**Product: full-size humanoid robot, electric, 31 driven axes**

**Who needs it and why**
- Robotics laboratories that study walking and two-armed work at human scale.
- Stage companies that want a robot with an adult's build and a calm, finished look.
- Buyers fit their own grippers. The hands we supply are for show only.

**Goals**
- Height 1,820 mm; at most 70 kg with battery.
- Reach from shoulder to fingertip at least 600 mm.
- Payload 7 kg in each hand, at full reach.
- A full knee bend within half a second, for dance and for catching a stumble.
- Three hours' running at an average of 325 W.

**Interfaces**
- 64.8 V nominal battery, to suit our chargers; transport to UN 38.3.
- One person changes the battery in five minutes while the robot hangs in its stand.
- Four M6 threads on the back, 150 mm apart across and 176 mm in height, for accessories up to 5 kg.
- Six USB-C and two Ethernet sockets on the back.
- One computer for motion, one free for the buyer.

**Use and safety**
- Dry indoor floors; no protection against water is needed.
- A wireless stop cuts motor power while the computers stay on.
- The robot always hangs in a stand before it is switched off.

**Business**
- 200 robots a year.
- Build cost at most 35,000 euros, for a selling price near 70,000.

**Our means**
- Our own machining, sheet cutting, printing, painting and assembly. Regular suppliers of castings, forgings, extrusions, mouldings, rubber, springs, gears, motors, bearings, electronics and cable sets.

---

**What the legs and arms must carry**

The worst leg load is the whole robot and both payloads on one bent leg: 84 kg, or 824 N. With the hip over the foot, the knee stands at most the thigh's length, about 0.40 m, from the load line, so it needs up to 824 × 0.398 = 328 N m.

The payload acts 50 mm beyond the hand's flange, 572 mm from the shoulder. That is 69 N × 0.572 m = 39 N m, and the arm's own weight adds an estimated 12 to 15 N m.

The axes divide into six for each leg, seven for each arm, three in the waist and two in the neck.

**Thirty-one joints from four drives**

One drive size for all joints would be simplest to buy, but a drive for 328 N m is 100 mm across and will not go into a wrist. A separate design for each joint would break the cost limit. I choose four sizes with one layout: bought frameless motor, bought two-stage planetary set, crossed roller output bearing, and turned 7075 housing, hub, shaft and cover.

| Drive | Outside, mm | Count | Lasting / peak, N m |
|---|---|---|---|
| Hip | 100 × 66 | 8 | 122 / 360 |
| Waist | 84 × 57 | 5 | 54 / 162 |
| Arm | 62 × 50 | 10 | 20 / 59 |
| Wrist | 44 × 40 | 8 | 7 / 20 |

The hip figure is 8 N m × 48 × 0.94 = 361, limited to 360. At 4,200 rpm the 48:1 ratio gives about 520 degrees a second. A higher ratio would add torque but slow the knee. The shoulder pitch joints use the waist size, limited to 120 N m.

The robot hangs before it is switched off, so no joint has a brake. Each housing is bedded in its link with retaining compound. Over the 39 mm on which the thigh grips the hip yaw drive, 360 N m makes a shear of 0.6 MPa, where such compounds hold several.

**Keeping the knee and ankle slim**

A hip drive on the knee axis would make a drum of about 114 mm there. I put the drive 173 mm up the thigh, and a crank and rod with equal 38 mm arms turn the shin. Torque passes through one to one. The crank stands 20° from the rod's line with the leg straight, so the travel from -5° to 145° ends 15° short of dead centre at both ends.

The rod carries 360 / 0.038 = 9.5 kN in mid-travel, and at full torque it would carry 37 kN at the ends. Its PTFE-lined bushes, 16 mm in bore, are rated at 48 kN. The drive's output bearing is overloaded, though: the rod pulls 23.5 mm outside its middle, which makes 9.5 × (1 + 2 × 23.5 / 78) = 15 kN, and its size is usually rated near 10 kN static. The crank needs a second bearing, in the outer thigh. Crank and pin are one piece of 42CrMo4.

At the ankle, a pitch drive beside the roll drive would add 50 mm to the 55 mm between the cheeks, in a shoe 88 mm wide. The pitch drive therefore sits in the calf and works the heel through a steel rod. The 44 mm heel lever on a 38 mm crank raises its peak to 69 N m with the foot level. The small roll drive stays in the ankle.

**A waist that bends three ways**

Push rods would need levers beside a waist fork already 90 mm wide, and they lose leverage as the waist tilts. Three drives in series avoid both. Yaw is at the bottom, and roll and pitch cross at one point 70 mm above its flange.

**The battery in the middle of the chest**

Eighteen cells in series give 64.8 V, and three in parallel give 15 Ah. A pack on the back would move over 4 kg behind the hips and cover the accessory threads. Instead it slides in from the left flank, between two upright plates 98 mm apart. A tapered guide on each plate leaves it 0.4 mm of play on each side before the fixed socket; bare plates would leave at least 3 mm. A rest 1.2 mm thick on the floor bears the plug end, which the case's draft would otherwise let sink by 1.5 mm. One computer sits on the front plate and one on the back plate, each with a fan. The accessory threads stand on the back plate, so the cover carries none of their load.

**Castings for limbs, mouldings for the skin**

Half a thigh milled from solid starts as a block of about 137 × 68 × 354 mm, or 9 kg of 7075, and each robot needs four. At 200 robots a year that metal and cutting time does not fit the cost limit. Thighs, shins, hip and shoulder forks, upper arms, forearms, cuffs and the pelvis frame are therefore sand cast in A356, heat treated, and machined only where they fit. The process asks for walls near 4 mm, draft, and 1.5 mm of stock on machined faces.

- **Milled 7075:** brackets, yokes, wrist parts, waist parts and foot plates, which are compact and full of accurate seats.
- **Laser-cut 6061:** the two torso plates, 4.76 mm thick.
- **Moulded PC-ABS:** the large covers, with walls of 2 to 2.5 mm. They need the same paint-ready surface every time.
- **Sintered PA12:** small caps, lids and the battery's guides, where a mould for each kind would not pay.
- **Rubber:** soles and show hands.

**Cables through the joints**

Power and CAN run in one chain down each limb, from driver to driver, mostly through the drives' hollow shafts. Into the calf the cable is 3 mm thick, as in the arms: a 4 mm one, beside the 2.5 mm cable that goes on to the ankle, would need 6.5 mm, and the ankle pitch drive's bore is 6 mm. A board in the back holds the fuses, the 12 V converters and the switch for motor power. The 40 A fuse of each leg and the 20 A fuse of each arm can't protect the thinner cables further down the limb, which must get smaller ones. The wireless stop opens that switch and leaves the computers on.

**Building and servicing**

The drives are built and calibrated first. The pelvis takes its three drives, then on each side the hip bracket and the finished leg. The waist and torso frame follow, then neck, shells and head. The battery then slides in, held by two M3 screws at the foot of its hatch. The arms come last, built outward from the shoulders, with the cables threaded at each joint.

**Check against the brief**

- **31 axes, 1,820 mm:** met.
- **70 kg:** estimated at 64 kg as modelled; to be weighed. The fourth cells add a third of the 4 kg cell block, 1.3 kg, and the larger drives may use up the other 4.7 kg, so the limit is not yet secured.
- **Reach of 600 mm:** met, about 680 mm.
- **7 kg at full reach:** not shown even for short lifts: shoulder roll needs 51 to 54 of its 59 N m peak, and the arm must first be weighed. That joint can hold only 20 for long, so steady holding at full reach is missed. Shoulder roll, elbow (69 × 0.342 = 24 N m) and wrists need drives that hold more, sized anew for the heavier arm, and so does shoulder pitch, which can hold only 54. The hip drive, 100 mm across, will not go between torso plates 98 mm apart, so the shoulders need a fifth size. With both arms forward and the waist bent 30°, the waist needs about 99 (loads) + 49 (arms) + 12 (trunk) = 160 of 162 N m, which leaves no reserve. Waist pitch must take the hip drive, in a larger fork set about 10 mm higher to clear the column at full roll, with shins shorter by as much. That drive can hold 122 N m: enough upright, at 2 × 54 = 108, if the heavier arms allow it, but bent 30° only for short lifts. With one loaded arm out sideways, waist roll needs at least 69 × 0.749 + 12 = 64 N m but holds 54, so it must grow too.
- **Buyers' grippers:** missed. The hand's screws lie behind the wrist block, in a fork with a pressed pivot, and no cable reaches the hand. Its flange must get screws reached from outside, and a power and CAN lead.
- **Knee bend in half a second:** 0.29 s at full speed; acceleration to be tested.
- **Three hours:** narrowly missed. 64.8 V × 15 Ah / 325 W = 2.99 h, which uses the whole charge, and an aged pack will give less. A fourth cell in parallel must be added: 64.8 × 20 / 325 = 3.99 h. Only the sides have room for two more columns of cells and the protection board, so bay and chest must grow about 50 mm wider; whether the hanging arms still clear them is to be checked.
- **64.8 V:** met. **UN 38.3:** to be tested with the cell supplier.
- **Battery change:** to be timed. The left arm hangs in front of the flank where the pack comes out, and no brake holds it, so it must first be swung clear and tied up. The pull strap has only 4 mm free on each side in its well, too little for fingers, so a wire hook must come with each robot, and a tie for the arm; neither is drawn yet. Guides centre the pack before its fixed socket; plugging in still needs a trial.
- **Back threads, sockets, two computers:** met. The upper threads lie about 20 mm inside the cover's surface and the lower ones about 5 mm, so accessories need spacers. **5 kg accessory:** to be tested.
- **Wireless stop:** provided; to be tested. With no brakes, a robot that stands free will fall when it is used. The manual therefore allows it near people only on an overhead line that catches it.
- **Hanging in a stand:** missed. The frame has no lifting points, so a sling must be found and tested. The torso frame must get lifting eyes that also bear a caught fall; the load of that fall, and the eyes' way out through the collar, clear of head and arms, have to be worked out.
- **Dry indoor use:** met; there is no water protection.
- **35,000 euros at 200 a year:** not costed; suppliers' prices and our hours must be summed before release. The shared drive layout, the castings and the laser-cut plates serve it.

Weak spots I must still settle:

- **Knee rod:** it steps sideways, so its middle runs up to 7.7 mm off the line of force. Full torque at either end of travel would stress it to about 900 MPa. From 12° to 128° of bend it stays near 450 MPa or below; quenched and tempered 42CrMo4 yields at about 750, but fatigue must still be worked out. Outside that range the controller lowers the torque, to 360 × 450 / 900 = 180 N m at the ends, so the 328 N m for one leg under full load is missed near full bend. The rod must be widened to bear it; the room has to be worked out.
- **Ankle rod:** it carries 1.6 kN with the foot level. At full toe-up the crank's lever shrinks to about 13.5 mm, and the motor's full torque would put 59 / 0.0135 = 4.4 kN into the rod. At 6.35 mm thick throughout it would buckle at 3.8. It is therefore 8 mm thick between its ends: 3.8 × (8 / 6.35)³ = 7.6 kN, less about 4% for the thinner ends, or 7.3 kN. The eyes stay at 6.35 mm, or they would jam in the heel post when the ankle rolls fully. The added thickness lies on the leg's inner side, where the slot in the shin has room, so left and right rods differ. But the rod also bows 24 mm off the line of force, where its section of 8 × 11 mm would be bent to 4,400 × 24 / 161 = 656 MPa by the motor's full torque. The controller therefore still holds the rod to 2.8 kN, or 417 MPa in bending, which gives 69 N m at the ankle.
- **Balance on one foot:** at peak torque the ankle bears 70 kg only 100 mm ahead of its axis (69 N m / 687 N) and 29 mm to the side (20 / 687); for long, only 33 mm (23 / 687) and 10 mm (7 / 687). Beyond that the robot must step. Whether this serves walking must be worked out; if it doesn't, the ankle drives must grow.
- **Cable life** in the twisting joints is to be tested.

The model below doesn't yet have the lifting eyes, the wider knee rods, the stronger waist and arm drives, the knee cranks' second bearings, the smaller fuses, the gripper flanges or the fourth cells. I will not release the robot without them and the overhead line; its weight must be summed again.

design.py (build123d, millimetres) builds the pieces and their assembly, and ends with product, the parts list, where each made piece names the folder of its shop programs. Its other words: bodies: what moves as one, the first standing still; joins: how the copies of a body hold; joints: a tree, each at 0 in the pose drawn; loops: pins that close a linkage; couples: gears, screws, belts and cables; cables: drawn only; order: each copy with the way it comes from, and how far; show: about six seconds of the product at work; yearly: how many are made in a year; spec: the ratings, loads, sizes and flows of such a product; drives: what moves each axis; tools: tool points with their payload; balances: it walks, flies, swims or balances; tolerances: datums, sizes and fits that matter, by piece. Part 1 of 4:

FILE: design.py
"""Full-size humanoid robot with 31 driven axes. X points to its left, Y to its back, Z up."""
import functools
import math
from collections import defaultdict, namedtuple

from build123d import *


# ---------------------------------------------------------------- axes, with legs straight and arms hanging
HEIGHT = 1820
HIP = (135, 0, 954)  # centre of the hip roll drum
HIP_TILT = 30  # the hip pitch axis falls outward
HIP_REACH, HIP_RISE = 65, 8  # from the pitch flange to the roll axis: along the pitch axis, and across it
THIGH_TOP = (-20, 0, -79)  # hip yaw flange, from the hip centre
KNEE = (0, 10, -319)  # from the hip yaw flange
SHIN = 480
ANKLE_HEIGHT = HIP[2] + THIGH_TOP[2] + KNEE[2] - SHIN
WAIST_YAW_Z = 1120
WAIST = (0, -15, 1190)  # where waist roll and pitch cross
SHOULDER = (177, 0, 304)  # shoulder roll centre, from the waist
SHOULDER_TILT = 15  # the shoulder pitch axis rises outward
SHOULDER_REACH, SHOULDER_DROP = 55, 30  # from the pitch flange to the roll axis: along the pitch axis, and across it
ARM_SEAM = 106  # shoulder yaw flange under the shoulder centre
ELBOW = (0, -12, -124)  # from the shoulder yaw flange
FOREARM_SEAM = (0, 9, -128)  # forearm roll flange, from the elbow
WRIST_PITCH, WRIST_YAW, HAND_FLANGE = 62, 50, 52  # each under the one before
NECK = (0, -4, 388)  # neck pitch axis, from the waist
NECK_LENGTH = 72  # from there to the neck yaw flange

X, Y, Z = Vector(1, 0, 0), Vector(0, 1, 0), Vector(0, 0, 1)
HIP_AXIS, HIP_UP = X.rotate(Axis.Y, HIP_TILT), Z.rotate(Axis.Y, HIP_TILT)
HIP_FLANGE = HIP_UP * HIP_RISE - HIP_AXIS * HIP_REACH  # from the hip centre
SHOULDER_AXIS, SHOULDER_UP = X.rotate(Axis.Y, -SHOULDER_TILT), Z.rotate(Axis.Y, -SHOULDER_TILT)
SHOULDER_FLANGE = SHOULDER_UP * SHOULDER_DROP - SHOULDER_AXIS * SHOULDER_REACH  # from the shoulder centre
PELVIS_Z = 1020  # the pelvis's own origin
PELVIS_FLANGE = Vector(HIP) + HIP_FLANGE - Z * PELVIS_Z

LEG_SPLAY = 0.6
ARM_POSE = {1: (4, 23, -10, 32, 10, 0, 0), -1: (14, 10, 10, 25, -12, 0, 0)}

# ---------------------------------------------------------------- skins
# Rows: z; x from, to; y from, to; then for the front and for the back: the shares of the width and of the depth at which the corner facet begins;
# on faceted skins, last, the share of each facet that is rounded.
ROUND, FULL, BOXY = (0.42, 0.42, 0.42, 0.42), (0.55, 0.55, 0.55, 0.55), (0.75, 0.75, 0.75, 0.75)
DRAFT = 3  # degrees, on each side of a parting
THIGH_ROWS = [(-362, -32, 36, -40, 50, 0.6, 0.5, 0.8, 0.7, 0.3), (-319, -35, 40, -51, 50, 0.5, 0.45, 0.8, 0.7, 0.3), (-290, -38, 43, -57, 40, 0.45, 0.45, 0.8, 0.7, 0.3), (-245, -44, 49, -61, 25, 0.45, 0.48, 0.7, 0.6, 0.3),
              (-200, -52, 56, -66, 36, 0.5, 0.56, 0.6, 0.55, 0.4), (-147, -57, 62, -68, 53, 0.58, 0.66, 0.6, 0.6, 0.55), (-90, -58, 65, -69, 57, 0.58, 0.62, 0.58, 0.58, 0.65), (-40, -58, 67, -69, 61, 0.58, 0.56, 0.58, 0.55, 0.75),
              (8, -58, 68, -68, 61, 0.58, 0.55, 0.58, 0.55, 0.85)]
SHIN_ROWS = [(-506, -20, 20, -36, 23, 0.8, 0.8, 0.8, 0.8, 0.6), (-470, -23, 23, -37, 24, 0.75, 0.75, 0.8, 0.8, 0.7), (-440, -24, 24, -36, 25, 0.6, 0.6, 0.7, 0.7, 0.9), (-405, -22, 22, -30, 25, 0.55, 0.55, 0.6, 0.6, 0.9),
             (-360, -22, 22, -29, 25, 0.55, 0.55, 0.6, 0.6, 0.9), (-300, -26, 26, -31, 29, 0.52, 0.52, 0.6, 0.6, 0.9), (-250, -32, 32, -35, 37, 0.52, 0.52, 0.6, 0.6, 0.9), (-205, -40, 40, -42, 46, 0.52, 0.52, 0.65, 0.6, 0.9),
             (-160, -44, 44, -48, 48, 0.52, 0.62, 0.7, 0.65, 0.85), (-122, -45, 45, -51, 46, 0.46, 0.68, 0.7, 0.68, 0.65), (-92, -42, 42, -53, 38, 0.3, 0.54, 0.7, 0.62, 0.35), (-62, -31, 31, -58, 23, 0.34, 0.42, 0.7, 0.6, 0.25),
             (-35, -23, 23, -63, 21, 0.44, 0.46, 0.8, 0.7, 0.25), (0, -20, 20, -68, 24, 0.52, 0.66, 0.85, 0.8, 0.3), (24, -20, 20, -68, 24, 0.66, 0.8, 0.85, 0.8, 0.3), (54, -20, 20, -56, 20, 0.8, 0.8, 0.85, 0.8, 0.3)]
HIP_FORK_ROWS = [(-86, -77, 49, -68, 61, 0.58, 0.55, 0.58, 0.55), (-60, -76, 50, -68, 62, 0.65, 0.62, 0.65, 0.62), (-25, -70, 51, -68, 63, 0.72, 0.72, 0.72, 0.72), (5, -62, 51, -66, 63, 0.74, 0.76, 0.74, 0.76), (32, -54, 47, -59, 58, 0.72, 0.8, 0.72, 0.8), (56, -44, 34, -47, 47, 0.7, 0.82, 0.7, 0.82)]
SHOULDER_FORK_ROWS = [(-112, -39, 39, -39, 39, *ROUND), (-85, -41, 42, -43, 43, 0.45, 0.45, 0.45, 0.45), (-55, -41, 43, -47, 47, 0.48, 0.48, 0.48, 0.48), (-28, -41, 41, -49, 49, 0.52, 0.56, 0.52, 0.56), (0, -40, 40, -48, 48, 0.52, 0.62, 0.52, 0.62),
                      (22, -37, 37, -43, 43, 0.55, 0.7, 0.55, 0.7), (40, -30, 30, -33, 33, 0.7, 0.8, 0.7, 0.8)]
UPPER_ARM_ROWS = [(-112, -23, 34, -31, 19, *BOXY), (-96, -26, 34, -28, 24, 0.65, 0.65, 0.65, 0.65), (-76, -30, 34, -28, 30, *FULL), (-45, -35, 36, -32, 35, 0.48, 0.48, 0.48, 0.48), (-15, -38, 38, -38, 38, *ROUND), (6, -39, 39, -39, 39, *ROUND)]
FOREARM_ROWS = [(-134, -36, 36, -29, 47, *FULL), (-105, -37, 37, -28, 46, 0.52, 0.52, 0.52, 0.52), (-78, -35, 35, -26, 44, 0.48, 0.48, 0.48, 0.48), (-58, -30, 28, -19, 41, *FULL), (-40, -25, 18, -20, 35, 0.65, 0.65, 0.65, 0.65), (-12, -23, 16, -26, 28, *BOXY)]
CUFF_ROWS = [(-90, -31, 31, -32, 32, 0.7, 0.7, 0.7, 0.7), (-55, -34, 34, -35, 35, 0.66, 0.66, 0.66, 0.66), (-20, -36, 36, -38, 38, 0.6, 0.6, 0.6, 0.6), (6, -36, 36, -38, 38, *FULL)]
CHEST_MID = 0  # the parting of chest and back, in line with the waist
CHEST_ROWS = [(-13, -40, 40, -69, 50, 0.8, 0.8, 0.8, 0.7, 0.3), (16, -51, 51, -78, 62, 0.8, 0.75, 0.8, 0.7, 0.3), (53, -79, 79, -88, 80, 0.64, 0.6, 0.7, 0.6, 0.22), (68, -87, 87, -90, 86, 0.6, 0.62, 0.66, 0.66, 0.22),
              (136, -91, 91, -95, 100, 0.6, 0.58, 0.6, 0.57, 0.22), (202, -100, 100, -99, 110, 0.66, 0.55, 0.55, 0.5, 0.22), (250, -116, 116, -98, 112, 0.76, 0.58, 0.5, 0.48, 0.3), (275, -127, 127, -95, 110, 0.78, 0.62, 0.48, 0.5, 0.6),
              (320, -126, 126, -83, 96, 0.8, 0.72, 0.55, 0.6, 0.85), (362, -114, 114, -61, 66, 0.82, 0.85, 0.75, 0.8, 0.9)]
COLLAR_ROWS = [(362.4, -114, 114, -61, 66, 0.82, 0.85, 0.75, 0.8), (370, -110, 110, -57, 62, 0.75, 0.72, 0.7, 0.68), (377, -98, 98, -55, 57, 0.6, 0.55, 0.6, 0.55), (384, -76, 76, -53, 52, 0.48, 0.45, 0.48, 0.45), (394, -58, 58, -51, 48, *ROUND), (404, -49, 49, -49, 44, *ROUND), (411, -45, 45, -47, 41, *ROUND)]
SHOULDER_CAP_ROWS = [(-4, -68, 68, -39.5, 62, 0.72, 0.5, 0.6, 0.64), (14, -62, 62, -38, 53, 0.72, 0.5, 0.58, 0.58), (32, -55, 55, -37, 42, 0.72, 0.5, 0.56, 0.56), (50, -47, 47, -36, 31, 0.72, 0.5, 0.58, 0.56), (68, -40, 40, -35, 17, 0.72, 0.5, 0.62, 0.6),
                     (84, -34, 34, -34, 1, 0.75, 0.5, 0.7, 0.66), (94, -30, 30, -33, -17, 0.8, 0.5, 0.8, 0.7)]  # along the pitch axis; y is up
# Foot, from toe to heel: y, half width, top of the shoe, underside of the sole; the shares of width and height at which the shoe's side facet begins, and how much of it is rounded
FOOT_ROWS = [(-166, 13, -57, -71, 0.6, 0.6, 0.9), (-162, 25, -52, -72, 0.6, 0.6, 0.9), (-152, 35, -47, -74, 0.6, 0.58, 0.85), (-134, 42, -42, -76, 0.56, 0.5, 0.7), (-110, 44, -31, -76, 0.52, 0.36, 0.55), (-90, 44, -17, -76, 0.5, 0.28, 0.5),
             (-72, 43, -5, -76, 0.5, 0.3, 0.5), (-50, 42, 3, -71, 0.6, 0.55, 0.6), (-20, 44, 10, -70, 0.8, 0.8, 0.6), (16, 44, 16, -76, 0.75, 0.75, 0.6), (38, 41, 21, -76, 0.5, 0.42, 0.8), (54, 38, 21, -76, 0.48, 0.3, 0.9),
             (68, 33, -7, -76, 0.52, 0.32, 0.9), (79, 26, -34, -76, 0.55, 0.4, 0.9), (86, 17, -51, -75, 0.55, 0.5, 0.9), (89, 9, -58, -73, 0.55, 0.5, 0.9)]
# Pelvis cover, from its left rim to its middle: x, z of the centre, lean, half height, half depth
PELVIS_ROWS = [(60, -9, 19, 71, 68), (50, -4, 17, 79, 75), (39, 2, 15, 87, 81), (20, 9, 8, 95.5, 85.5), (0, 11, 0, 97, 87)]
# Neck and head, from the neck yaw flange: z, half width, y of face and of back, y of the widest line, how much the front narrows
HEAD_ROWS = [(-82, 37.8, -37.8, 37.8, 0, 0), (-72, 39, -39, 39, 0, 0), (-50, 39.5, -40, 39.5, 0, 0), (-38, 39.8, -42, 39.8, 0, 0.02), (-31, 40.2, -54, 40.2, -0.5, 0.15), (-26.5, 40.6, -76, 40.6, -1.5, 0.32), (-22, 41.2, -98, 41.2, -2.5, 0.35), (-14, 42.8, -107, 42.6, -6, 0.25),
             (-3, 46, -109, 44.5, -15, 0.16), (12, 52, -111, 47, -26, 0.12), (30, 60, -112, 52, -30, 0.06), (50, 65, -112, 60, -27, 0), (73, 66.5, -112, 68, -22, -0.05), (100, 64.5, -112, 66.5, -21, -0.05),
             (122, 60.5, -108, 62.5, -20, -0.04), (140, 53, -99, 54, -21, -0.02), (158, 36, -77, 33, -23, 0), (167, 18, -52, 4, -24, 0), (170, 4, -31, -19, -25, 0)]
# The face's relief: x, z, half width, reach down, reach up, height
FACE_RELIEF = [(0, 39, 8.5, 6, 24, 15), (10, 36, 5, 4, 7, 6), (0, 16, 13, 3, 7, 6), (0, 6, 11, 6, 3, 6), (0, 11, 16, 2, 2, -3), (0, -3, 12, 4, 4, -2), (0, -13, 13, 6, 7, 2.5), (27, 70, 16, 10, 9, -7), (30, 69, 12, 7, 6, 3), (27, 86, 20, 7, 12, 2.2),
               (36, 44, 18, 24, 14, 5.5)]
EYE_SPACING, EYE_Z = 60, 69


# ---------------------------------------------------------------- lofting
def even(rows, count):
    """Rows at even steps, on curves that pass through the given ones and never overshoot them."""
    steps = [math.hypot(b[0] - a[0], max(abs(v - u) for u, v in zip(a[1:5], b[1:5]))) for a, b in zip(rows, rows[1:])]
    rates = [[(v - u) / h for u, v in zip(a, b)] for a, b, h in zip(rows, rows[1:], steps)]
    slopes = [rates[0], *([2 * p * q / (p + q) if p * q > 0 else 0 for p, q in zip(a, b)] for a, b in zip(rates, rates[1:])), rates[-1]]
    out = []
    for i in range(count):
        s, k = i * sum(steps) / (count - 1), 0
        while k < len(steps) - 1 and s > steps[k]:
            s, k = s - steps[k], k + 1
        t, h = s / steps[k], steps[k]
        out.append([(1 + 2 * t) * (1 - t) ** 2 * a + t * (1 - t) ** 2 * h * p + t * t * (3 - 2 * t) * b + t * t * (t - 1) * h * q for a, b, p, q in zip(rows[k], rows[k + 1], slopes[k], slopes[k + 1])])
    return out


def section(row, pull, mid):
    """A row's outline in two halves that lean in from their parting."""
    z, x0, x1, y0, y1, fx, fy, bx, by, *crease = row
    xm, ym = (mid, (y0 + y1) / 2) if pull == "x" else ((x0 + x1) / 2, mid)
    lean, edges = math.tan(math.radians(DRAFT)), []
    for way in (0, 1):
        corners = []
        for other in (0, 1):
            right, back = (way, other) if pull == "x" else (other, way)
            w, d, (a, b) = (x1 if right else x0) - xm, (y1 if back else y0) - ym, (bx, by) if back else (fx, fy)
            if pull == "x":
                quarter = [(0, d), (w * a, d - math.copysign(lean * w * a, d)), (w, d * b)]
            else:
                quarter = [(w, 0), (w - math.copysign(lean * d * b, w), d * b), (w * a, d)]
            corners += [Vector(xm + u, ym + v, z) for u, v in (quarter[::-1] if other else quarter)]
        if crease:
            blends = [(c + (a - c) * crease[0] / 2, c, c + (b - c) * crease[0] / 2) for a, c, b in zip(corners, corners[1:], corners[2:])]
            ends = [corners[0], *(p for blend in blends for p in blend[::2]), corners[-1]]
            edges += [*(Edge.make_bezier(*blend) for blend in blends), *(Edge.make_line(a, b) for a, b in zip(ends[::2], ends[1::2]))]
        else:
            edges.append(Edge.make_bspline(corners, [0, 0, 0, 1, 2, 3, 4, 4, 4], 2))
    return Wire(edges)


def skin(rows, wall=0.0, pull="x", mid=0.0, ends=(0, 0), at=Plane.XY, count=None):
    """A smooth solid through rows. With wall: the room inside it. mid: the parting, or None where it follows the rows. ends: how far it runs past (or stops short of) the first and last row."""
    rows = even(rows, count or min(max(round(abs(rows[-1][0] - rows[0][0]) / 16), 12), 26))
    near = [(rows[max(k - 1, 0)], rows[min(k + 1, len(rows) - 1)]) for k in range(len(rows))]
    rows = [[r[0], *(r[i] + wall * min(math.hypot(1, (b[i] - a[i]) / (b[0] - a[0])), 3.5) * (1 if i % 2 else -1) for i in range(1, 5)), *r[5:]] for r, (a, b) in zip(rows, near)]
    rows[0][0] -= ends[0]
    rows[-1][0] += ends[1]
    rows = [rows[0], *(r for r in rows[1:-1] if rows[0][0] + 0.3 < r[0] < rows[-1][0] - 0.3 or min(ends) >= 0), rows[-1]]
    return Solid.make_loft([at * section(r, pull, (0.7 * r[3] + 0.3 * r[4]) if mid is None else mid) for r in rows])


def pelvis_skin(wall=0.0):
    rims = []
    for x, z, lean, h, d in [(-x, z, -lean, h, d) for x, z, lean, h, d in PELVIS_ROWS] + PELVIS_ROWS[-2::-1]:
        h, d = (size - wall * (1 + abs(x) / 200) for size in (h, d))
        rims.append(Plane((x, 0, z), x_dir=Y, z_dir=X.rotate(Axis.Y, lean)) * section((0, -d, d, -h, h, *ROUND), "x", 0))
    return Solid.make_loft(rims)


@functools.cache
def head_skin(wall=0.0, relief=True):
    """Neck and head, with the face's relief or plain; or with wall the room inside them."""
    turns = [0, 2, 4, 6.5, 9, 12, 16, 21, 27, 34, 42, 52, 65, 80, 100, 125, 150]
    turns = [*(-t for t in turns[:0:-1]), *turns, 180]
    rows, rims = even(HEAD_ROWS, 110), []
    if wall:
        fine, rows = even(HEAD_ROWS, 1500), []
        for level in range(HEAD_ROWS[0][0] - 1, HEAD_ROWS[-1][0] - 2):
            near = [(r, math.sqrt(wall ** 2 - (r[0] - level) ** 2)) for r in fine if abs(r[0] - level) < wall]
            rows.append((level, min(r[1] - t for r, t in near), max(r[2] + t for r, t in near), min(r[3] - t for r, t in near), *near[len(near) // 2][0][4:]))
        rows = even(rows, 90)
    for level, w, front, back, wide, narrow in rows:
        points = []
        for t in map(math.radians, turns):
            c = math.cos(t)
            x, y = (w * math.sin(t) * (1 - narrow * c * c), wide + (front - wide) * c) if c > 0 else (w * math.sin(t), wide - (back - wide) * c)
            for cx, cz, across, down, up, high in FACE_RELIEF if relief and c > 0 else []:
                if wall:  # the room follows the relief, smoothed
                    across, down, up, high = across - wall * 0.5 * (high > 0), max(down, 4), max(up, 4), high * (0.8 if high > 0 else 1)
                y -= high * sum(math.exp(-((x - s) / across) ** 2 - ((level - cz) / (up if level > cz else down)) ** 2) for s in {cx, -cx})
            points.append(Vector(x, y, level))
        points = points[-1:] + points[:-1]
        rims.append(Wire([Edge.make_spline(points, periodic=True, parameters=[t + 180 for t in [-180, *turns]])]))
    return Solid.make_loft(rims)


# ---------------------------------------------------------------- features
PITCH = {2: 0.4, 2.5: 0.45, 3: 0.5, 4: 0.7, 5: 0.8, 6: 1}
CLEAR = {2: 2.4, 2.5: 2.9, 2.9: 3.4, 3: 3.4, 4: 4.5, 5: 5.5, 6: 6.6}
CAP_HEAD = {2: (3.8, 1.5), 2.5: (4.5, 2), 2.9: (5.6, 2), 3: (5.5, 2.5), 4: (7, 3), 5: (8.5, 4), 6: (10, 5)}  # ISO 4762: head, key
COUNTERBORE = {2: 4.2, 2.5: 5, 2.9: 6.2, 3: 6.2, 4: 7.6, 5: 9.2, 6: 11}
SUNK_HEAD = {3: (6.72, 2), 4: (8.96, 2.5), 5: (11.2, 3), 6: (13.44, 4)}  # ISO 10642: head, key
PRESS, SLIP, RUN = 0.03, 0.04, 0.06  # on the diameter
LEAD_IN = 0.5
O = Vector()
CUT, KEEP = Mode.SUBTRACT, Mode.INTERSECT
TAPPING = 2.9  # thread-forming screws for plastics
# at: under the head (the top of a sunk one); way: where the shank points; grip: from there to the thread
Screw = namedtuple("Screw", "d length at way grip sunk", defaults=[False])


def polar(radius, angle, z=0.0):
    return Vector(radius * math.cos(math.radians(angle)), radius * math.sin(math.radians(angle)), z)


def frame(at=O, z=Z, x=None):
    z = Vector(z)
    return Plane(at, x_dir=x or (Y if abs(z.X) > 0.9 else X - z * z.X), z_dir=z)


def side_view(x):
    """Sketches in y and z."""
    return Plane((x, 0, 0), x_dir=Y, z_dir=X)


def front_view(y):
    """Sketches in x and z; it extrudes to the front."""
    return Plane((0, y, 0), x_dir=X, z_dir=-Y)


def top_view(z):
    return Plane.XY.offset(z)


def moved(screws, plane):
    return [s._replace(at=plane.from_local_coords(s.at), way=plane.from_local_coords(s.way) - plane.origin) for s in screws]


def outline(*corners):
    """A face from corners (u, v) or (u, v, radius)."""
    points, edges, ends = [Vector(*c[:2]) for c in corners], [], []
    for k, corner in enumerate(corners):
        p, radius = points[k], corner[2] if len(corner) > 2 else 0
        a, b = (points[k - 1] - p).normalized(), (points[(k + 1) % len(points)] - p).normalized()
        half = math.radians(a.get_angle(b)) / 2
        run = radius / math.tan(half)
        ends.append((p + a * run, p + b * run))
        edges.append(Edge.make_three_point_arc(p + a * run, p + (a + b).normalized() * (radius / math.sin(half) - radius), p + b * run) if radius else None)
    lines = [Edge.make_line(a[1], b[0]) if (a[1] - b[0]).length > 1e-5 else None for a, b in zip(ends, ends[1:] + ends[:1])]
    return Face(Wire([e for pair in zip(edges, lines) for e in pair if e]))


def plate(u0, u1, v0, v1, radius=0.0):
    return outline((u0, v0, radius), (u1, v0, radius), (u1, v1, radius), (u0, v1, radius))


def lever(a, ra, b, rb):
    """Two circles and their tangents."""
    a, b = Vector(*a), Vector(*b)
    way, tilt = (b - a).normalized(), math.degrees(math.acos((ra - rb) / (b - a).length))
    p, q = way.rotate(Axis.Z, tilt), way.rotate(Axis.Z, -tilt)
    return Face(Wire([Edge.make_three_point_arc(a + p * ra, a - way * ra, a + q * ra), Edge.make_line(a + q * ra, b + q * rb),
                      Edge.make_three_point_arc(b + q * rb, b + way * rb, b + p * rb), Edge.make_line(b + p * rb, a + p * ra)]))


def prism(plane, face, depth):
    return Solid.extrude(plane * face, plane.z_dir * depth)


def turned(points, plane=Plane.XY):
    """A profile of (radius, z) or (radius, z, fillet) turned about the plane's normal."""
    return plane * Solid.revolve(Plane.XZ * outline(*points), 360, Axis.Z)


def rod(at, way, d, length, tip=None):
    """A cylinder, or with tip a cone that ends in that diameter."""
    return Solid.make_cylinder(d / 2, length, frame(at, way)) if tip is None else Solid.make_cone(d / 2, tip / 2, length, frame(at, way))


def block(x0, x1, y0, y1, z0, z1):
    return Solid.make_box(x1 - x0, y1 - y0, z1 - z0, Plane((x0, y0, z0)))


def join(*solids):
    add(list(solids), clean=False)


def cut(*solids):
    add(list(solids), clean=False, mode=CUT)


def keep(solid):
    add(solid, clean=False, mode=KEEP)


def clearance(screws, above=0.0):
    """Holes for the shanks, with counterbores or countersinks that reach `above` over the seats."""
    holes = []
    for s in screws:
        shank, head, end = CLEAR[s.d] / 2, (math.ceil(SUNK_HEAD[s.d][0] * 10) / 10 if s.sunk else COUNTERBORE[s.d]) / 2, s.grip + 1.5
        seat = [(head, -above), (head, 0), (shank, (head - shank) * s.sunk)] if above else [(shank, 0)]
        holes.append(turned([(0, -above), *seat, (shank, end), (0, end)], frame(s.at, s.way)))
    return holes


def tapped(screws, through=0.0):
    """Threads at their major diameter, blind with room for the tap, or through a wall of that thickness."""
    holes = []
    for s in screws:
        full, core = s.length + 1.5 * PITCH[s.d], (s.d - PITCH[s.d]) / 2
        end = [(s.d / 2, s.grip + through), (0, s.grip + through)] if through else [(s.d / 2, full), (core, full), (core, full + 1.6 * PITCH[s.d]), (0, full + 1.6 * PITCH[s.d] + 0.364 * core)]
        holes.append(turned([(0, s.grip - 1), (s.d / 2, s.grip - 1), *end], frame(s.at, s.way)))
    return holes


def pilots(screws):
    """Holes in plastic for thread-forming screws."""
    return [rod(s.at + s.way * (s.grip - 0.5), s.way, 2.3, s.length - s.grip + 2) for s in screws]


def bosses(screws, d, length, draft=0.0):
    """Bosses that stand on the joint face and take the threads."""
    return [rod(s.at + s.way * s.grip, s.way, d, length, d + 2 * length * math.tan(math.radians(draft)) if draft else None) for s in screws]


def drafted(plane, face, depth):
    """A prism to both sides of a parting, with draft."""
    return Solid.extrude_taper(plane * face, plane.z_dir * depth, 2).fuse(Solid.extrude_taper(plane * face, plane.z_dir * -depth, 2)).solid()


def tapered(plane, face, depth, draft=1.0):
    """A prism that narrows as it rises; with a negative draft it widens."""
    return Solid.extrude_taper(plane * face, plane.z_dir * depth, draft)


def barrel(plane, d, start, end):
    """A round boss across a parting, with draft."""
    lean = math.tan(math.radians(2))
    return turned([(0, start), (d / 2 + start * lean, start), (d / 2, 0), (d / 2 - end * lean, end), (0, end)], plane)


def seat(plane, d, depth):
    """A bore from the plane inward, with its lead-in."""
    return turned([(0, -20), (d / 2 + LEAD_IN, -20), (d / 2 + LEAD_IN, 0), (d / 2, LEAD_IN), (d / 2, depth), (0, depth)], plane)


def piece(function):
    """Each piece is built once, and given as its one solid."""
    @functools.cache
    @functools.wraps(function)
    def built(*sizes):
        solids = function(*sizes).solids()
        assert len(solids) == 1, f"{function.__name__} is {len(solids)} solids"
        return solids[0]
    return built


def rim_of(faces):
    """The edges round a patch of faces."""
    return [edge for face in faces for edge in face.edges() if sum(edge in other.edges() for other in faces) == 1]


def shell_of(outside, room, side, openings):
    """A moulded cover: its skin less its room, on one side of the parting, less its openings."""
    with BuildPart() as cover:
        join(outside)
        cut(room)
        keep(side)
        if openings:
            cut(*openings)
    return cover.part


def mirrored(part):
    with BuildPart() as other:
        join(mirror(part, Plane.YZ, mode=Mode.PRIVATE))
    return other.part


# ---------------------------------------------------------------- standard parts
@piece
def make_screw(d, length, sunk):
    head, key = (SUNK_HEAD if sunk else CAP_HEAD)[d]
    top = 0 if sunk else 2.4 if d == TAPPING else d
    with BuildPart() as screw:
        join(turned([(0, top), (head / 2, top), *([(d / 2, (d - head) / 2)] if sunk else [(head / 2, 0), (d / 2, 0)]), (d / 2, -length), (0, -length)]))
        with BuildSketch(top_view(top)):
            RegularPolygon(key / 2, 6, major_radius=False)
        extrude(amount=-d * (0.4 if sunk else 0.55), mode=CUT)
    return screw.part


@piece
def make_ring(outer, bore, width):
    """Dowels, spacers, tubes and magnet rings."""
    with BuildPart() as ring:
        with BuildSketch():
            Circle(outer / 2)
            if bore:
                Circle(bore / 2, mode=CUT)
        extrude(amount=width)
    return ring.part


@piece
def make_race(bearing, outer):
    """One ring of a ball or crossed roller bearing; the rolling elements are a ridge on the inner one."""
    bore, across, width = bearing
    pitch, half, mid = (bore + across) / 4, min(width, (across - bore) / 2) * 0.25, width / 2
    track, back = (pitch + 0.1, across / 2) if outer else (pitch - 0.1, bore / 2)
    with BuildPart() as race:
        join(turned([(back, 0), (track, 0), (track, mid - half), (track + half, mid), (track, mid + half), (track, width), (back, width)]))
    return race.part


# ---------------------------------------------------------------- joint drives
class Drive:
    """One size of joint: inner-rotor motor, two planetary stages, crossed roller bearing, two encoders and driver, round a cable tube. The output face is z = 0."""

    def __init__(self, name, outer, length, motor, winding, gears, ratio, crossed, lip, ball, tube, flange, small, mount, board, pivot, torque):
        self.name, self.outer, self.length, self.winding, self.ratio, self.crossed, self.lip, self.ball, self.tube = name, outer, length, winding, ratio, crossed, lip, ball, tube
        self.stator, self.stack, self.gap, self.rotor_bore = motor
        self.ring, self.ring_bore, self.gear_width, self.sun = gears
        self.bolt, self.bolts, self.bolt_circle = flange
        self.mount, self.mount_length, self.ring_wall = mount
        self.small, self.board, self.pivot, self.torque = small, board, pivot, torque
        self.hub = lip + crossed[2]  # the output hub's thickness
        self.flange = crossed[0] + 4
        self.pin_hole = round(small + 0.53, 2)  # reamed, for the carrier's pins
        self.gear_back = -self.hub - self.gear_width
        self.mount_z = -self.hub - self.gear_width / 2
        self.stack_front = self.gear_back - 0.7 - winding
        self.board_front = self.stack_front - self.stack - winding - BOARD_ROOM
        self.step = self.board_front - BOARD_THICKNESS  # the cover's face that carries the board
        self.rim_screw = 2.5 if outer - self.stator >= 8 else 2
        self.rim_circle = outer - CAP_HEAD[self.rim_screw][0] - 0.1
        self.back = -length + self.rim_screw + 0.2 + COVER_RIM  # the housing's rear face
        self.rotor_front, self.rotor_back = self.gear_back - 0.8, self.board_front + BOARD_ROOM + MAGNET_RING + 0.2
        self.key = 4 if outer > 70 else 2.5  # dowels that key the ring gear
        self.key_length = 10 if outer > 70 else 6
        self.tube_end = -length + PIVOT_DEPTH + 0.5
        self.socket = polar(board[3], 90, self.step)

    def flange_angles(self, shift=0.0):
        return [(k + shift + (self.bolts != 6) / 2) * 360 / self.bolts for k in range(self.bolts)]

    def flange_screws(self, grip, at=Plane.XY):
        """They hold a link of that thickness on the hub."""
        length = max(n for n in (6, 8, 10, 12, 14, 16, 18, 20, 25) if n <= grip + self.hub - 0.5)
        return moved([Screw(self.bolt, length, polar(self.bolt_circle / 2, a, grip), -Z, grip) for a in self.flange_angles()], at)

    def mount_screws(self, at=Plane.XY, angles=(30, 150, 210, 330)):
        """They locate the housing in its link's bore, where it is bedded in retaining compound."""
        top = self.outer / 2 + self.ring_wall - 0.4
        return moved([Screw(self.mount, self.mount_length, polar(top, a, self.mount_z), -polar(1, a), top - self.outer / 2, True) for a in angles], at)

    def carrier_screws(self):
        grip = self.hub - self.small - 0.5
        return [Screw(self.small, 2 * math.ceil((grip + self.small * 1.2) / 2), polar(self.bolt_circle / 2, a, grip - self.hub), -Z, grip) for a in self.flange_angles(0.5)[1::2]]

    def carrier_pins(self):
        return [polar(self.bolt_circle / 2, a, -self.hub) for a in self.flange_angles(0.5)[::2]]

    def flange_dowels(self, at):
        """They stand in the free ends of the hub's pin holes, and carry the torque into the link."""
        return [frame(at.from_local_coords((p.X, p.Y, 0.5 - self.hub / 2)), at.z_dir) for p in self.carrier_pins()]

    def cover_screws(self):
        return [Screw(self.rim_screw, 6, polar(self.rim_circle / 2, a, self.back - COVER_RIM), Z, COVER_RIM) for a in (45, 135, 225, 315)]

    def board_screws(self):
        return [Screw(2, 6, polar(self.board[2], a, self.board_front), -Z, BOARD_THICKNESS) for a in (0, 180)]

    def lead_pockets(self):
        """Room under the board for the soldered ends of the motor's leads."""
        return [(Vector(*pad, self.step), 4.2 if self.board == LARGE_BOARD else 3.2) for pad in PHASE_PADS[self.board]]

    def key_places(self):
        return [frame(polar(self.outer / 2 - 0.5, a, self.mount_z), -polar(1, a)) for a in (90, 270)]


BOARD_THICKNESS, BOARD_ROOM, BOARD_STEP, LEAD_ROOM = 1.2, 2.2, 0.6, 2
COVER_RIM, MAGNET_RING, PIVOT_DEPTH = 1.5, 1, 3.5
SOCKET, SOCKET_HEIGHT = 6, 8  # the bus socket with its angled plug
LARGE_BOARD, SMALL_BOARD = (72, 30, 18, 27), (36, 15, 9.8, 14)  # outside, bore, radius of the screws and of the socket
PHASE_PADS = {LARGE_BOARD: [(-10.2, -19.8), (2.3, -24.1), (15.3, -21.8)], SMALL_BOARD: [(-4.5, -8.7), (14.2, 6.7), (-13.1, 8.3)]}
# outside, length; motor: outside, stack, air gap, bore; end winding; gears: ring outside and inside, width, sun; ratio; crossed rollers; lip; rotor bearing; cable tube;
# flange screws: size, count, circle; carrier screws; mounting screws: size, length, link's wall; board; pivot bore; motor's N m, lasting and peak
HIP_DRIVE = Drive("Hip drive", 100, 66, (92, 18, 70, 58), 4, (88, 78, 17, 20), 48, (70, 86, 8), 4, (25, 37, 7), (12, 10), (6, 8, 56), 4, (5, 12, 7), LARGE_BOARD, 18, (2.7, 8))
WAIST_DRIVE = Drive("Waist drive", 84, 57, (76, 13, 56, 46), 3.5, (68, 59, 15, 16), 48, (50, 66, 8), 3, (20, 27, 4), (12, 10), (5, 6, 38), 3, (4, 10, 4), LARGE_BOARD, 16, (1.2, 3.6))
ARM_DRIVE = Drive("Arm drive", 62, 50, (55, 12, 38, 31), 3, (52, 46, 14, 12), 42, (40, 51, 5), 2.5, (12, 21, 5), (8, 6), (4, 6, 28), 2.5, (3, 8, 4), SMALL_BOARD, 11, (0.5, 1.5))
WRIST_DRIVE = Drive("Wrist drive", 44, 40, (37, 8, 26, 20), 2.5, (34, 27, 10, 9), 48, (20, 31, 5), 2, (10, 15, 4), (6, 5), (3, 4, 14), 2, (3, 8, 4), SMALL_BOARD, 9, (0.15, 0.45))
DRIVES = (HIP_DRIVE, WAIST_DRIVE, ARM_DRIVE, WRIST_DRIVE)
GEAR_EFFICIENCY = 0.94


def drive_housing_profile(d):
    outer, c, seat = d.outer / 2 - SLIP / 2, LEAD_IN, d.stator / 2 - 1.2
    return [(d.crossed[1] / 2 - 2, -1), (outer - c, -1), (outer, -1 - c), (outer, d.back + c), (outer - c, d.back), (d.stator / 2 + 0.3, d.back), (d.stator / 2, d.back + 0.3), (d.stator / 2, d.stack_front), (seat, d.stack_front),
            (seat, d.gear_back), (d.ring / 2, d.gear_back + c), (d.ring / 2, 0.1 - d.hub), (d.crossed[1] / 2 + 0.25, 0.1 - d.hub), (d.crossed[1] / 2, 0.6 - d.hub), (d.crossed[1] / 2, -d.lip), (d.crossed[1] / 2 - 2, -d.lip)]


@piece
def make_drive_housing(d):
    wall = (d.outer - d.ring) / 2 + 1
    with BuildPart() as housing:
        join(turned(drive_housing_profile(d)))
        cut(*tapped(d.mount_screws(), wall), *tapped(d.cover_screws()))
        cut(*(rod(p.origin - p.z_dir, p.z_dir, d.key, wall + 1) for p in d.key_places()))
    return housing.part


def drive_hub_profile(d):
    seat, bore, c = d.crossed[0] / 2 - 0.005, (d.tube[0] + 0.08) / 2, 0.4
    return [(bore + c, 0), (d.flange / 2 - c, 0), (d.flange / 2, -c), (d.flange / 2, -d.lip), (seat, -d.lip), (seat, c - d.hub), (seat - c, -d.hub), (bore, -d.hub), (bore, -c)]


@piece
def make_drive_hub(d):
    with BuildPart() as hub:
        join(turned(drive_hub_profile(d)))
        cut(*tapped(d.flange_screws(0), d.hub), *clearance(d.carrier_screws(), d.hub))
        cut(*(rod(p, Z, d.pin_hole, d.hub) for p in d.carrier_pins()))
    return hub.part


def drive_rotor_profile(d):
    outer, ball, sun, c = d.rotor_bore / 2 - 0.015, d.ball[1] / 2 - 0.01, d.sun / 2, 0.3
    floor, stop = d.rotor_back + 2 * d.ball[2], d.stack_front + 1
    return [(sun + c, d.rotor_front), (outer + 1.5, d.rotor_front), (outer + 1.5, stop), (outer, stop), (outer, d.rotor_back + c), (outer - c, d.rotor_back), (ball + c, d.rotor_back), (ball, d.rotor_back + c),
            (ball, floor), (ball - 1, floor), (ball - 1, floor + 0.5), (sun, floor + 0.5), (sun, d.rotor_front - c)]


@piece
def make_drive_rotor_shaft(d):
    with BuildPart() as shaft:
        join(turned(drive_rotor_profile(d)))
    return shaft.part


def drive_cover_profile(d):
    spigot, spindle, bore, c = d.stator / 2 - SLIP / 2, d.ball[0] / 2 - 0.005, d.tube[0] / 2 + 0.5, 0.3
    boss, top, inside, step = d.rim_circle / 2 - d.rim_screw - 0.1, d.rotor_back + 2 * d.ball[2], d.step - BOARD_STEP, d.board[2] + 2
    return [(d.pivot / 2 + c, -d.length), (boss - c, -d.length), (boss, c - d.length), (boss, d.back - COVER_RIM), (d.outer / 2 - 0.1, d.back - COVER_RIM), (d.outer / 2 - 0.1, d.back), (spigot, d.back), (spigot, inside - c), (spigot - c, inside),
            (step, inside), (step, d.step), (spindle + 1, d.step), (spindle + 1, d.rotor_back), (spindle, d.rotor_back), (spindle, top - c), (spindle - c, top), (bore, top), (bore, d.tube_end + 2.5), (d.pivot / 2, d.tube_end + 2.5), (d.pivot / 2, c - d.length)]


@piece
def make_drive_cover(d):
    with BuildPart() as cover:
        join(turned(drive_cover_profile(d)))
        cut(*clearance(d.cover_screws()), *tapped(d.board_screws(), d.length + d.step))
        cut(rod(d.socket, -Z, SOCKET + 0.5, d.length + d.step))
        cut(*(turned([(0, 0), (across / 2, 0), (across / 2, LEAD_ROOM), (0, LEAD_ROOM + 0.3 * across)], frame(at, -Z)) for at, across in d.lead_pockets()))
    return cover.part


@piece
def make_driver_board(outer, bore, screws, socket):
    with BuildPart() as board:
        with BuildSketch():
            Circle(outer / 2)
            Circle(bore / 2, mode=CUT)
            with GridLocations(2 * screws, 0, 2, 1):
                Circle(1.1, mode=CUT)
        extrude(amount=BOARD_THICKNESS)
    return board.part


@piece
def make_stator(d):
    """The stack with its potted coils."""
    outer, inner, front, back, w = d.stator / 2, d.gap / 2 + 0.4, d.stack_front, d.stack_front - d.stack, d.winding
    with BuildPart() as stator:
        join(turned([(inner, front), (inner + 1, front), (inner + 1.6, front + w), (outer - 2.8, front + w), (outer - 2.2, front), (outer, front),
                     (outer, back), (outer - 2.2, back), (outer - 2.8, back - w), (inner + 1.6, back - w), (inner + 1, back), (inner, back)]))
    return stator.part


@piece
def make_ring_gear(d):
    with BuildPart() as ring:
        join(turned([(d.ring_bore / 2, -d.hub), (d.ring / 2 + PRESS / 2, -d.hub), (d.ring / 2 + PRESS / 2, d.gear_back), (d.ring_bore / 2, d.gear_back)]))
        cut(*(rod(p.origin, p.z_dir, d.key, d.key_length) for p in d.key_places()))
    return ring.part


@piece
def make_planet_carrier(d):
    """Both stages' planets in their cages, and the pins that drive the hub."""
    planet, wide = (d.ring_bore - d.sun) / 2 - 0.6, d.gear_width * 0.3
    with BuildPart() as carrier:
        join(turned([(d.sun / 2 + 1, -d.hub), (d.flange / 2, -d.hub), (d.flange / 2, d.gear_back), (d.sun / 2 + 1, d.gear_back)]))
        join(*(rod(polar((d.ring_bore + d.sun) / 4, a + 180 * k, d.gear_back + 1 + k * (wide + 1)), Z, planet, wide) for a in (90, 210, 330) for k in (0, 1)))
        join(*(rod(p, Z, d.small + 0.5 - 0.01, d.hub / 2) for p in d.carrier_pins()))
        cut(*(rod(s.at, s.way, s.d, s.length + 1) for s in d.carrier_screws()))
    return carrier.part


@piece
def make_sun_gear(d):
    end = d.rotor_back + 2 * d.ball[2] + 0.8
    with BuildPart() as sun:
        join(turned([(d.tube[0] / 2 + 0.5, -d.hub - 1), (d.sun / 2 + PRESS / 2, -d.hub - 1), (d.sun / 2 + PRESS / 2, end), (d.tube[0] / 2 + 0.5, end)]))
    return sun.part


def make_cable_tube(d):
    return make_ring(*d.tube, -d.tube_end - 0.5)


def pivot_profile(d, length):
    """A hollow pin, pressed into a fork's cheek, that carries the drive's rear end."""
    journal, bore, c = d.pivot / 2 - RUN / 2, d.tube[1] / 2, 0.4
    return [(bore, 0), (journal - c, 0), (journal, c), (journal, PIVOT_DEPTH), (d.pivot / 2 + 1 + PRESS / 2 - c, PIVOT_DEPTH), (d.pivot / 2 + 1 + PRESS / 2, PIVOT_DEPTH + c), (d.pivot / 2 + 1 + PRESS / 2, PIVOT_DEPTH + length), (bore + 1, PIVOT_DEPTH + length), (bore, PIVOT_DEPTH + length - 1)]


def cap_peg(d, length):
    """A cap's split peg, pressed into the drive cover's bore; z = 0 is the cover's rear face. The cable leaves by its slit."""
    r, slit = d.pivot / 2, tapered(top_view(-PIVOT_DEPTH), plate(-d.tube[1] / 2, d.tube[1] / 2, -d.pivot, d.pivot), length + PIVOT_DEPTH)
    return turned([(r - 1.4, -PIVOT_DEPTH), (r - 0.4, -PIVOT_DEPTH), (r + 0.02, 0.6 - PIVOT_DEPTH), (r + 0.05, 0), (r + 0.2, length), (r - 1.6, length)]).cut(slit)


def behind(d, at):
    """The frame on a drive's rear face, looking outward."""
    return Plane(at.origin - at.z_dir * d.length, x_dir=at.x_dir, z_dir=-at.z_dir)


@piece
def make_plug_cap(d, depth, crown=1.0):
    """A round lid, pressed into a recess of that diameter; z = 0 is the recess's floor."""
    r = d / 2 + 0.04
    with BuildPart() as cap:
        join(turned([(r - 1.6, 0), (r - 0.4, 0), (r, 0.5), (r, depth), (r - 2, depth + crown), (0, depth + crown), (0, depth + crown - 1.5), (r - 1.6, depth + crown - 1.5)]))
    return cap.part


@piece
def make_pivot(d, length):
    with BuildPart() as pivot:
        join(turned(pivot_profile(d, length)))
    return pivot.part


# ---------------------------------------------------------------- pelvis and hips
CAST_WALL, COVER_WALL, STOCK, GAP = 4, 2, 1.5, 0.4
HIP_PITCH_AT = Plane(PELVIS_FLANGE, x_dir=Y, z_dir=HIP_AXIS)  # each drive's output face, on the link that holds its housing
WAIST_YAW_AT = Plane((0, WAIST[1], WAIST_YAW_Z - PELVIS_Z), x_dir=Y, z_dir=Z)
PELVIS_RING, PELVIS_RING_END, PELVIS_COLLAR, PELVIS_COLLAR_END = 114, -7, 93, -11
WAIST_SLEEVE, HIP_RING, HIP_RING_END = 97, 123, -40
PELVIS_KEEL, PELVIS_COLLAR_FOOT = -81, 69.5
PELVIS_COVER_SCREWS = [Screw(3, 10, Vector(x, way * 8, PELVIS_KEEL - 3.6), Z, 3.6, True) for way in (-1, 1) for x in (-6, 6)]
flipped = lambda plane: Plane(Vector(-plane.origin.X, plane.origin.Y, plane.origin.Z), x_dir=Vector(plane.x_dir.X, -plane.x_dir.Y, -plane.x_dir.Z), z_dir=Vector(-plane.z_dir.X, plane.z_dir.Y, plane.z_dir.Z))
PELVIS_SEATS = [(HIP_DRIVE, HIP_PITCH_AT, PELVIS_RING_END), (HIP_DRIVE, flipped(HIP_PITCH_AT), PELVIS_RING_END), (WAIST_DRIVE, WAIST_YAW_AT, PELVIS_COLLAR_END)]


@functools.cache
def pelvis_casting():
    """Three sleeves that meet. Gives the outside and the cores."""
    outside, cores, d = [], [], HIP_DRIVE
    for at in (HIP_PITCH_AT, flipped(HIP_PITCH_AT)):
        r, bore, end = PELVIS_RING / 2, d.outer / 2 - STOCK, PELVIS_RING_END + STOCK
        roof = at * prism(front_view(70), outline((-70, end), (0, end + 2), (70, end), (70, 20), (-70, 20)), 140)  # draft on the sleeve's end
        outside.append(turned([(0, end + 3), (r, end + 3), (r + 1.5, -30), (r - 2, -36), (r - 2.5, -75), (r - 22, -100), (0, -100)], at).cut(roof))
        cores.append(turned([(0, 25), (bore, 25), (bore, -72), (bore - 18, -95), (0, -95)], at))
    r, bore = PELVIS_COLLAR / 2, WAIST_DRIVE.outer / 2 - STOCK
    outside.append(turned([(0, PELVIS_COLLAR_END + 4), (r, PELVIS_COLLAR_END + 4), (r, -85), (0, -85)], Plane(WAIST_YAW_AT.origin)))
    cores.append(turned([(0, 20), (bore, 20), (bore, -80), (0, -80)], Plane(WAIST_YAW_AT.origin)))
    top = WAIST_YAW_AT.origin.Z + PELVIS_COLLAR_END + STOCK  # the collar stands before the parting: pads lead it there
    outside.append(Solid.extrude_taper(front_view(0) * plate(-r - 0.8, r + 0.8, 30, top + 2.4), Y * WAIST[1], 2))
    cores.append(Solid.extrude_taper(front_view(0) * plate(-bore - 0.8, bore + 0.8, top - 0.6, top + 31), Y * WAIST[1], 2))
    outside.append(drafted(front_view(0), plate(-10, 10, PELVIS_KEEL - STOCK - 0.5, -25, 3), 12.5))
    return outside[0].fuse(*outside[1:]).solid(), cores


@piece
def make_pelvis_frame():
    outside, cores = pelvis_casting()
    with BuildPart() as frame_:
        join(outside)
        cut(*cores)
        for d, at, end in PELVIS_SEATS:
            cut(rod(at.offset(end).origin, at.z_dir, d.outer + 21, 5), seat(frame(at.offset(end).origin, -at.z_dir), d.outer, d.length + end + 0.5))
            cut(*clearance(d.mount_screws(at), 6))
        cut(turned([(PELVIS_COLLAR / 2 + 0.05, 0), (60, 0), (60, 30), (PELVIS_COLLAR / 2 + 0.05, 30)], Plane((0, WAIST[1], PELVIS_COLLAR_FOOT))))
        cut(block(-20, 20, -45, 45, PELVIS_KEEL - 5, PELVIS_KEEL), *tapped(PELVIS_COVER_SCREWS))
    return frame_.part


@functools.cache
def pelvis_cover_moulding(way):
    """way: -1 the front one, 1 the back one. Its ends turn in toward the hip rings."""
    x, z, lean = PELVIS_ROWS[0][:3]
    end = lambda side, wall: Plane((side * (x - 0.5), 0, z), x_dir=Z.rotate(Axis.Y, side * lean), z_dir=(X * side).rotate(Axis.Y, side * lean) + Y * way * 0.025).offset(-wall)
    ends = lambda wall: [prism(end(side, wall), plate(-120, 120, -120, 120), 30) for side in (-1, 1)]
    room = pelvis_skin(COVER_WALL).cut(*ends(COVER_WALL)).solid()
    room = room.fillet(1.1, rim_of(room.faces().filter_by(GeomType.PLANE))).cut(block(-13, 13, -40, 40, -100, PELVIS_KEEL))
    waist = prism(top_view(150), lever((0, WAIST[1]), WAIST_SLEEVE / 2 + GAP, (0, WAIST[1] - way * 30), WAIST_SLEEVE / 2 + 1.5), -95)
    hips = [rod(at.offset(HIP_RING_END - 12).origin, at.z_dir, HIP_RING + 1.6, 150) for at in (HIP_PITCH_AT, flipped(HIP_PITCH_AT))]
    return pelvis_skin().cut(*ends(0)), room, block(-150, 150, *sorted((way * GAP / 2, way * 150)), -150, 140).cut(waist, *hips), []


@piece
def make_pelvis_cover(way):
    with BuildPart() as cover:
        join(shell_of(*pelvis_cover_moulding(way)))
        cut(*clearance([s for s in PELVIS_COVER_SCREWS if s.at.Y * way > 0], 3))
    return cover.part


@functools.cache
def hip_ring_moulding():
    """It hides the frame's sleeve and its screws; z = 0 is the hip pitch flange."""
    r, bore, end = HIP_RING / 2, HIP_DRIVE.outer / 2 + 0.3, PELVIS_RING_END
    outside = turned([(0, HIP_RING_END), (r, HIP_RING_END), (r - 1.3, end + 2, 2.5), (bore + 4, end + 2), (bore + 3.5, -1.5, 1.5), (0, -1.5)])
    room = turned([(0, HIP_RING_END - 1), (r - COVER_WALL, HIP_RING_END - 1), (r - 1.3 - COVER_WALL, end, 0.6), (bore + 1, end), (bore, -1), (0, -1)])
    return outside, room, block(-90, 90, -90, 90, HIP_RING_END, 30), []


@piece
def make_hip_ring():
    return shell_of(*hip_ring_moulding())


@piece
def make_waist_sleeve():
    """It covers the frame's collar; z = 0 is the waist yaw flange."""
    r, inside = WAIST_SLEEVE / 2, PELVIS_COLLAR / 2 + 0.3
    with BuildPart() as sleeve:
        join(turned([(inside, -30), (r, -30), (r, -10, 6), (r - 5, -1), (WAIST_DRIVE.outer / 2 + 0.1, -1), (WAIST_DRIVE.outer / 2 + 0.1, PELVIS_COLLAR_END), (inside, PELVIS_COLLAR_END)]))
    return sleeve.part


HIP_DRUM, HIP_DRUM_WIDTH, HIP_SLOT = 114, 80, 83
HIP_PAD, HIP_PAD_THICKNESS, HIP_WINDOW, HIP_CABLE_HOLE = 82, 6, 50, 20
HIP_ROLL_AT = Plane((0, HIP_SLOT / 2, 0), x_dir=HIP_UP, z_dir=Y)
HIP_PAD_AT = Plane(HIP_FLANGE, x_dir=Y, z_dir=HIP_AXIS)


HIP_EDGES, HIP_BAND = (5, 10), (-32, 50, 60)  # radii of the drum's rear and front edge; the band's angles from the pitch axis, and its width
HIP_NECK = [(0, 0), (43, 0), (76, 46, 110), (76, 130), (0, 130)]
HIP_POCKETS = [(37, 57), (21.5, 72)]  # half width and depth, round the flange screws

def hip_bracket_outside():
    """A drum with rounded edges, on a neck that rounds off toward its flange. Sketched along the pitch axis and across it."""
    r, back = HIP_DRUM / 2, HIP_DRUM_WIDTH / 2
    touch = lambda p, way: polar(r, math.degrees(math.atan2(p.Y, p.X) + way * math.acos(r / p.length)))
    low, top = (Vector(-HIP_REACH - 12, HIP_RISE + way * (HIP_PAD / 2 - 1)) for way in (-1, 1))
    with BuildPart() as body:
        with BuildSketch(Plane((0, back, 0), x_dir=HIP_AXIS, z_dir=-Y)):
            with BuildLine():
                ThreePointArc(touch(low, 1), (r, 0), touch(top, -1))
                Polyline(touch(top, -1), top, low, touch(low, 1))
            make_face()
        extrude(amount=HIP_DRUM_WIDTH)
        for end, radius in zip((-1, 0), HIP_EDGES):
            fillet(body.faces().sort_by(Axis.Y)[end].edges().sort_by(Axis(O, HIP_AXIS))[1:], radius)
        keep(turned(HIP_NECK, HIP_PAD_AT))
    return body.part


@piece
def make_hip_bracket():
    d, flange = HIP_DRIVE, HIP_DRIVE.flange_screws(HIP_PAD_THICKNESS, HIP_PAD_AT)
    face = Plane((0, HIP_DRUM_WIDTH / 2, 0), x_dir=HIP_AXIS, z_dir=-Y)
    with BuildPart() as bracket:
        join(hip_bracket_outside())
        cut(seat(face, d.outer, HIP_DRUM_WIDTH - 4), *(prism(face, plate(HIP_PAD_THICKNESS - HIP_REACH, -10, HIP_RISE - half, HIP_RISE + half, 5.6), depth) for half, depth in HIP_POCKETS))
        cut(rod(O, -Y, HIP_WINDOW, HIP_DRUM_WIDTH), *clearance(flange), rod(HIP_FLANGE, HIP_AXIS, HIP_CABLE_HOLE, 8), *clearance(d.mount_screws(HIP_ROLL_AT), 25))
        cut(*(rod(s.at + HIP_AXIS * 50, HIP_AXIS, 7, 70) for s in flange))  # a straight driver reaches the flange screws
    return bracket.part


@piece
def make_hip_band():
    """A ribbed strip over the drum's driver holes; z is the roll axis, x its middle."""
    r, half, wide = HIP_DRUM / 2 + 0.02, (HIP_BAND[1] - HIP_BAND[0]) / 2, HIP_BAND[2] / 2
    ribs = [corner for z in (-18, 0, 18) for corner in ((r + 1.6, z - 3), (r + 1, z - 2), (r + 1, z + 2), (r + 1.6, z + 3))]
    with BuildPart() as band:
        with BuildSketch(Plane.XZ.rotated((0, 0, -half))):
            add(outline((r, -wide), (r + 1.6, 0.6 - wide), *ribs, (r + 1.6, wide - 0.6), (r, wide)))
        revolve(axis=Axis.Z, revolution_arc=2 * half)
    return band.part


HIP_FORK_FLOOR, SEAM = -HIP_DRUM / 2 - 2.5, 1
HIP_YAW_AT = Plane(O, x_dir=Y, z_dir=Z)
HIP_FORK_EDGE = [(-90, -90), (60, -90), (60, -15), (52, 0, 60), (50, 44, 40), (0, 55, 14), (-72, -50, 30), (-90, -75)]
HIP_SCALLOPS = [(-23, 25), (-35, 8), (-46, -9)]
HIP_LID = [(-20, 6, 4), (-6, 23, 4), (18, 7, 4), (2, -24, 4), (-10, -34, 4), (-10, -72, 4), (-25, -72, 4), (-25, -24, 4), (-30, -14, 4)]
HIP_LID_FLOOR = -62
HIP_LID_SCREW = [Screw(3, 10, Vector(-6, HIP_LID_FLOOR - 3, 15), Y, 3, True)]
HIP_FORK_SCREWS = HIP_DRIVE.flange_screws(12, HIP_ROLL_AT), HIP_DRIVE.flange_screws(13, Plane(THIGH_TOP, x_dir=Y, z_dir=Z))
HIP_PIVOT = 30
HIP_CHANNEL, HIP_CHANNEL_FLOOR = [(-17, -4, 4), (-22, -18, 4), (-22, -69.5, 4), (-13, -69.5, 4), (-13, -24, 4), (-6, -14, 4)], -47
HIP_CABLE_WAY = (Vector(-14, -68, -13), Y), (Vector(-17.5, -70, -65), Y)


@functools.cache
def hip_fork_casting():
    slot = drafted(side_view(THIGH_TOP[0]), plate(STOCK * 2.6 - HIP_SLOT / 2, HIP_SLOT / 2 - STOCK * 2.6, HIP_FORK_FLOOR + STOCK * 2.6, 120, 6), -80)
    return skin(HIP_FORK_ROWS, mid=THIGH_TOP[0]), [slot]


@piece
def make_left_hip_fork():
    outside, cores = hip_fork_casting()
    with BuildPart() as fork:
        join(outside)
        cut(prism(side_view(-100), plate(-HIP_SLOT / 2, HIP_SLOT / 2, HIP_FORK_FLOOR, 120), 200))
        keep(prism(front_view(100), outline(*HIP_FORK_EDGE), 200))
        cut(block(-100, 100, -100, 100, -100, THIGH_TOP[2]), *(rod((x, 100, z), -Y, 12, 200) for x, z in HIP_SCALLOPS))
        cut(prism(front_view(HIP_LID_FLOOR), outline(*HIP_LID), 20), prism(front_view(HIP_CHANNEL_FLOOR), outline(*HIP_CHANNEL), 25))
        cut(rod(O, -Y, HIP_DRIVE.pivot + 2, 80), rod(Vector(THIGH_TOP), Z, 22, 30), *tapped(HIP_LID_SCREW))
        cut(rod(*HIP_CABLE_WAY[0], 8, 30), rod(*HIP_CABLE_WAY[1], 8, 70))  # cable way
        cut(*clearance(HIP_FORK_SCREWS[0], 20), *clearance(HIP_FORK_SCREWS[1], 10))
    return fork.part


@piece
def make_left_hip_lid():
    with BuildPart() as lid:
        with BuildSketch(front_view(HIP_LID_FLOOR)):
            add(outline(*HIP_LID))
            offset(amount=-GAP)
        extrude(amount=10)
        keep(skin(HIP_FORK_ROWS, mid=THIGH_TOP[0]).fuse(block(-40, 30, HIP_LID_FLOOR - 1.2, 0, -80, 30)))
        cut(*clearance(HIP_LID_SCREW, 5))
    return lid.part


# ---------------------------------------------------------------- thigh and knee
KNEE_DRIVE = Vector(2, -8, -147)
KNEE_DRIVE_AT = Plane(KNEE_DRIVE, x_dir=Y, z_dir=X)
KNEE_LOBE, KNEE_SLOT, KNEE_PIN, KNEE_PIN_DEPTH = 36, 39, 16, 8
KNEE_CRANK, KNEE_CRANK_ANGLE = 38, 26  # both arms of the parallelogram; forward of upright with the knee straight
KNEE_ARM = Z.rotate(Axis.X, KNEE_CRANK_ANGLE) * KNEE_CRANK
CRANK_THICKNESS, ROD_THICKNESS, ROD_PIN, ROD_EYE, ROD_WIDTH = 9, 12, 16, 28, 16
KNEE_SEAT = ROD_EYE_BORE = KNEE_PIN + 1.97  # for ISO 3547 bushes 16 x 18 x 12
THIGH_BOSS, THIGH_BOSS_END, THIGH_SEAT = 114, -59, 49
THIGH_SCREWS = [Screw(5, 25, Vector(-14, y, z), X, 14) for y in (-58, 60) for z in (-12, -34)] + [Screw(4, 20, Vector(-12, y, z), X, 12) for y, z in ((-58, -94), (46, -92), (-54, -250))]
KNEE_MOUNT, YAW_MOUNT = HIP_DRIVE.mount_screws(KNEE_DRIVE_AT, (30, 150, 330)), HIP_DRIVE.mount_screws(HIP_YAW_AT, (30, 330))
knee_screw = lambda way: [Screw(6, 16, Vector(KNEE) + X * way * (KNEE_SLOT / 2 + KNEE_PIN_DEPTH + 7), X * -way, 7, True)]
THIGH_EDGE = [(-100, 20), (-100, KNEE[2] + 29), (-56, KNEE[2] + 29, 8), (KNEE[1] - 17, KNEE[2] - KNEE_LOBE, KNEE_LOBE - 4), (KNEE[1] + KNEE_LOBE, KNEE[2] - KNEE_LOBE, KNEE_LOBE - 1), (KNEE[1] + KNEE_LOBE, KNEE[2] + 35), (100, KNEE[2] + 100), (100, 20)]
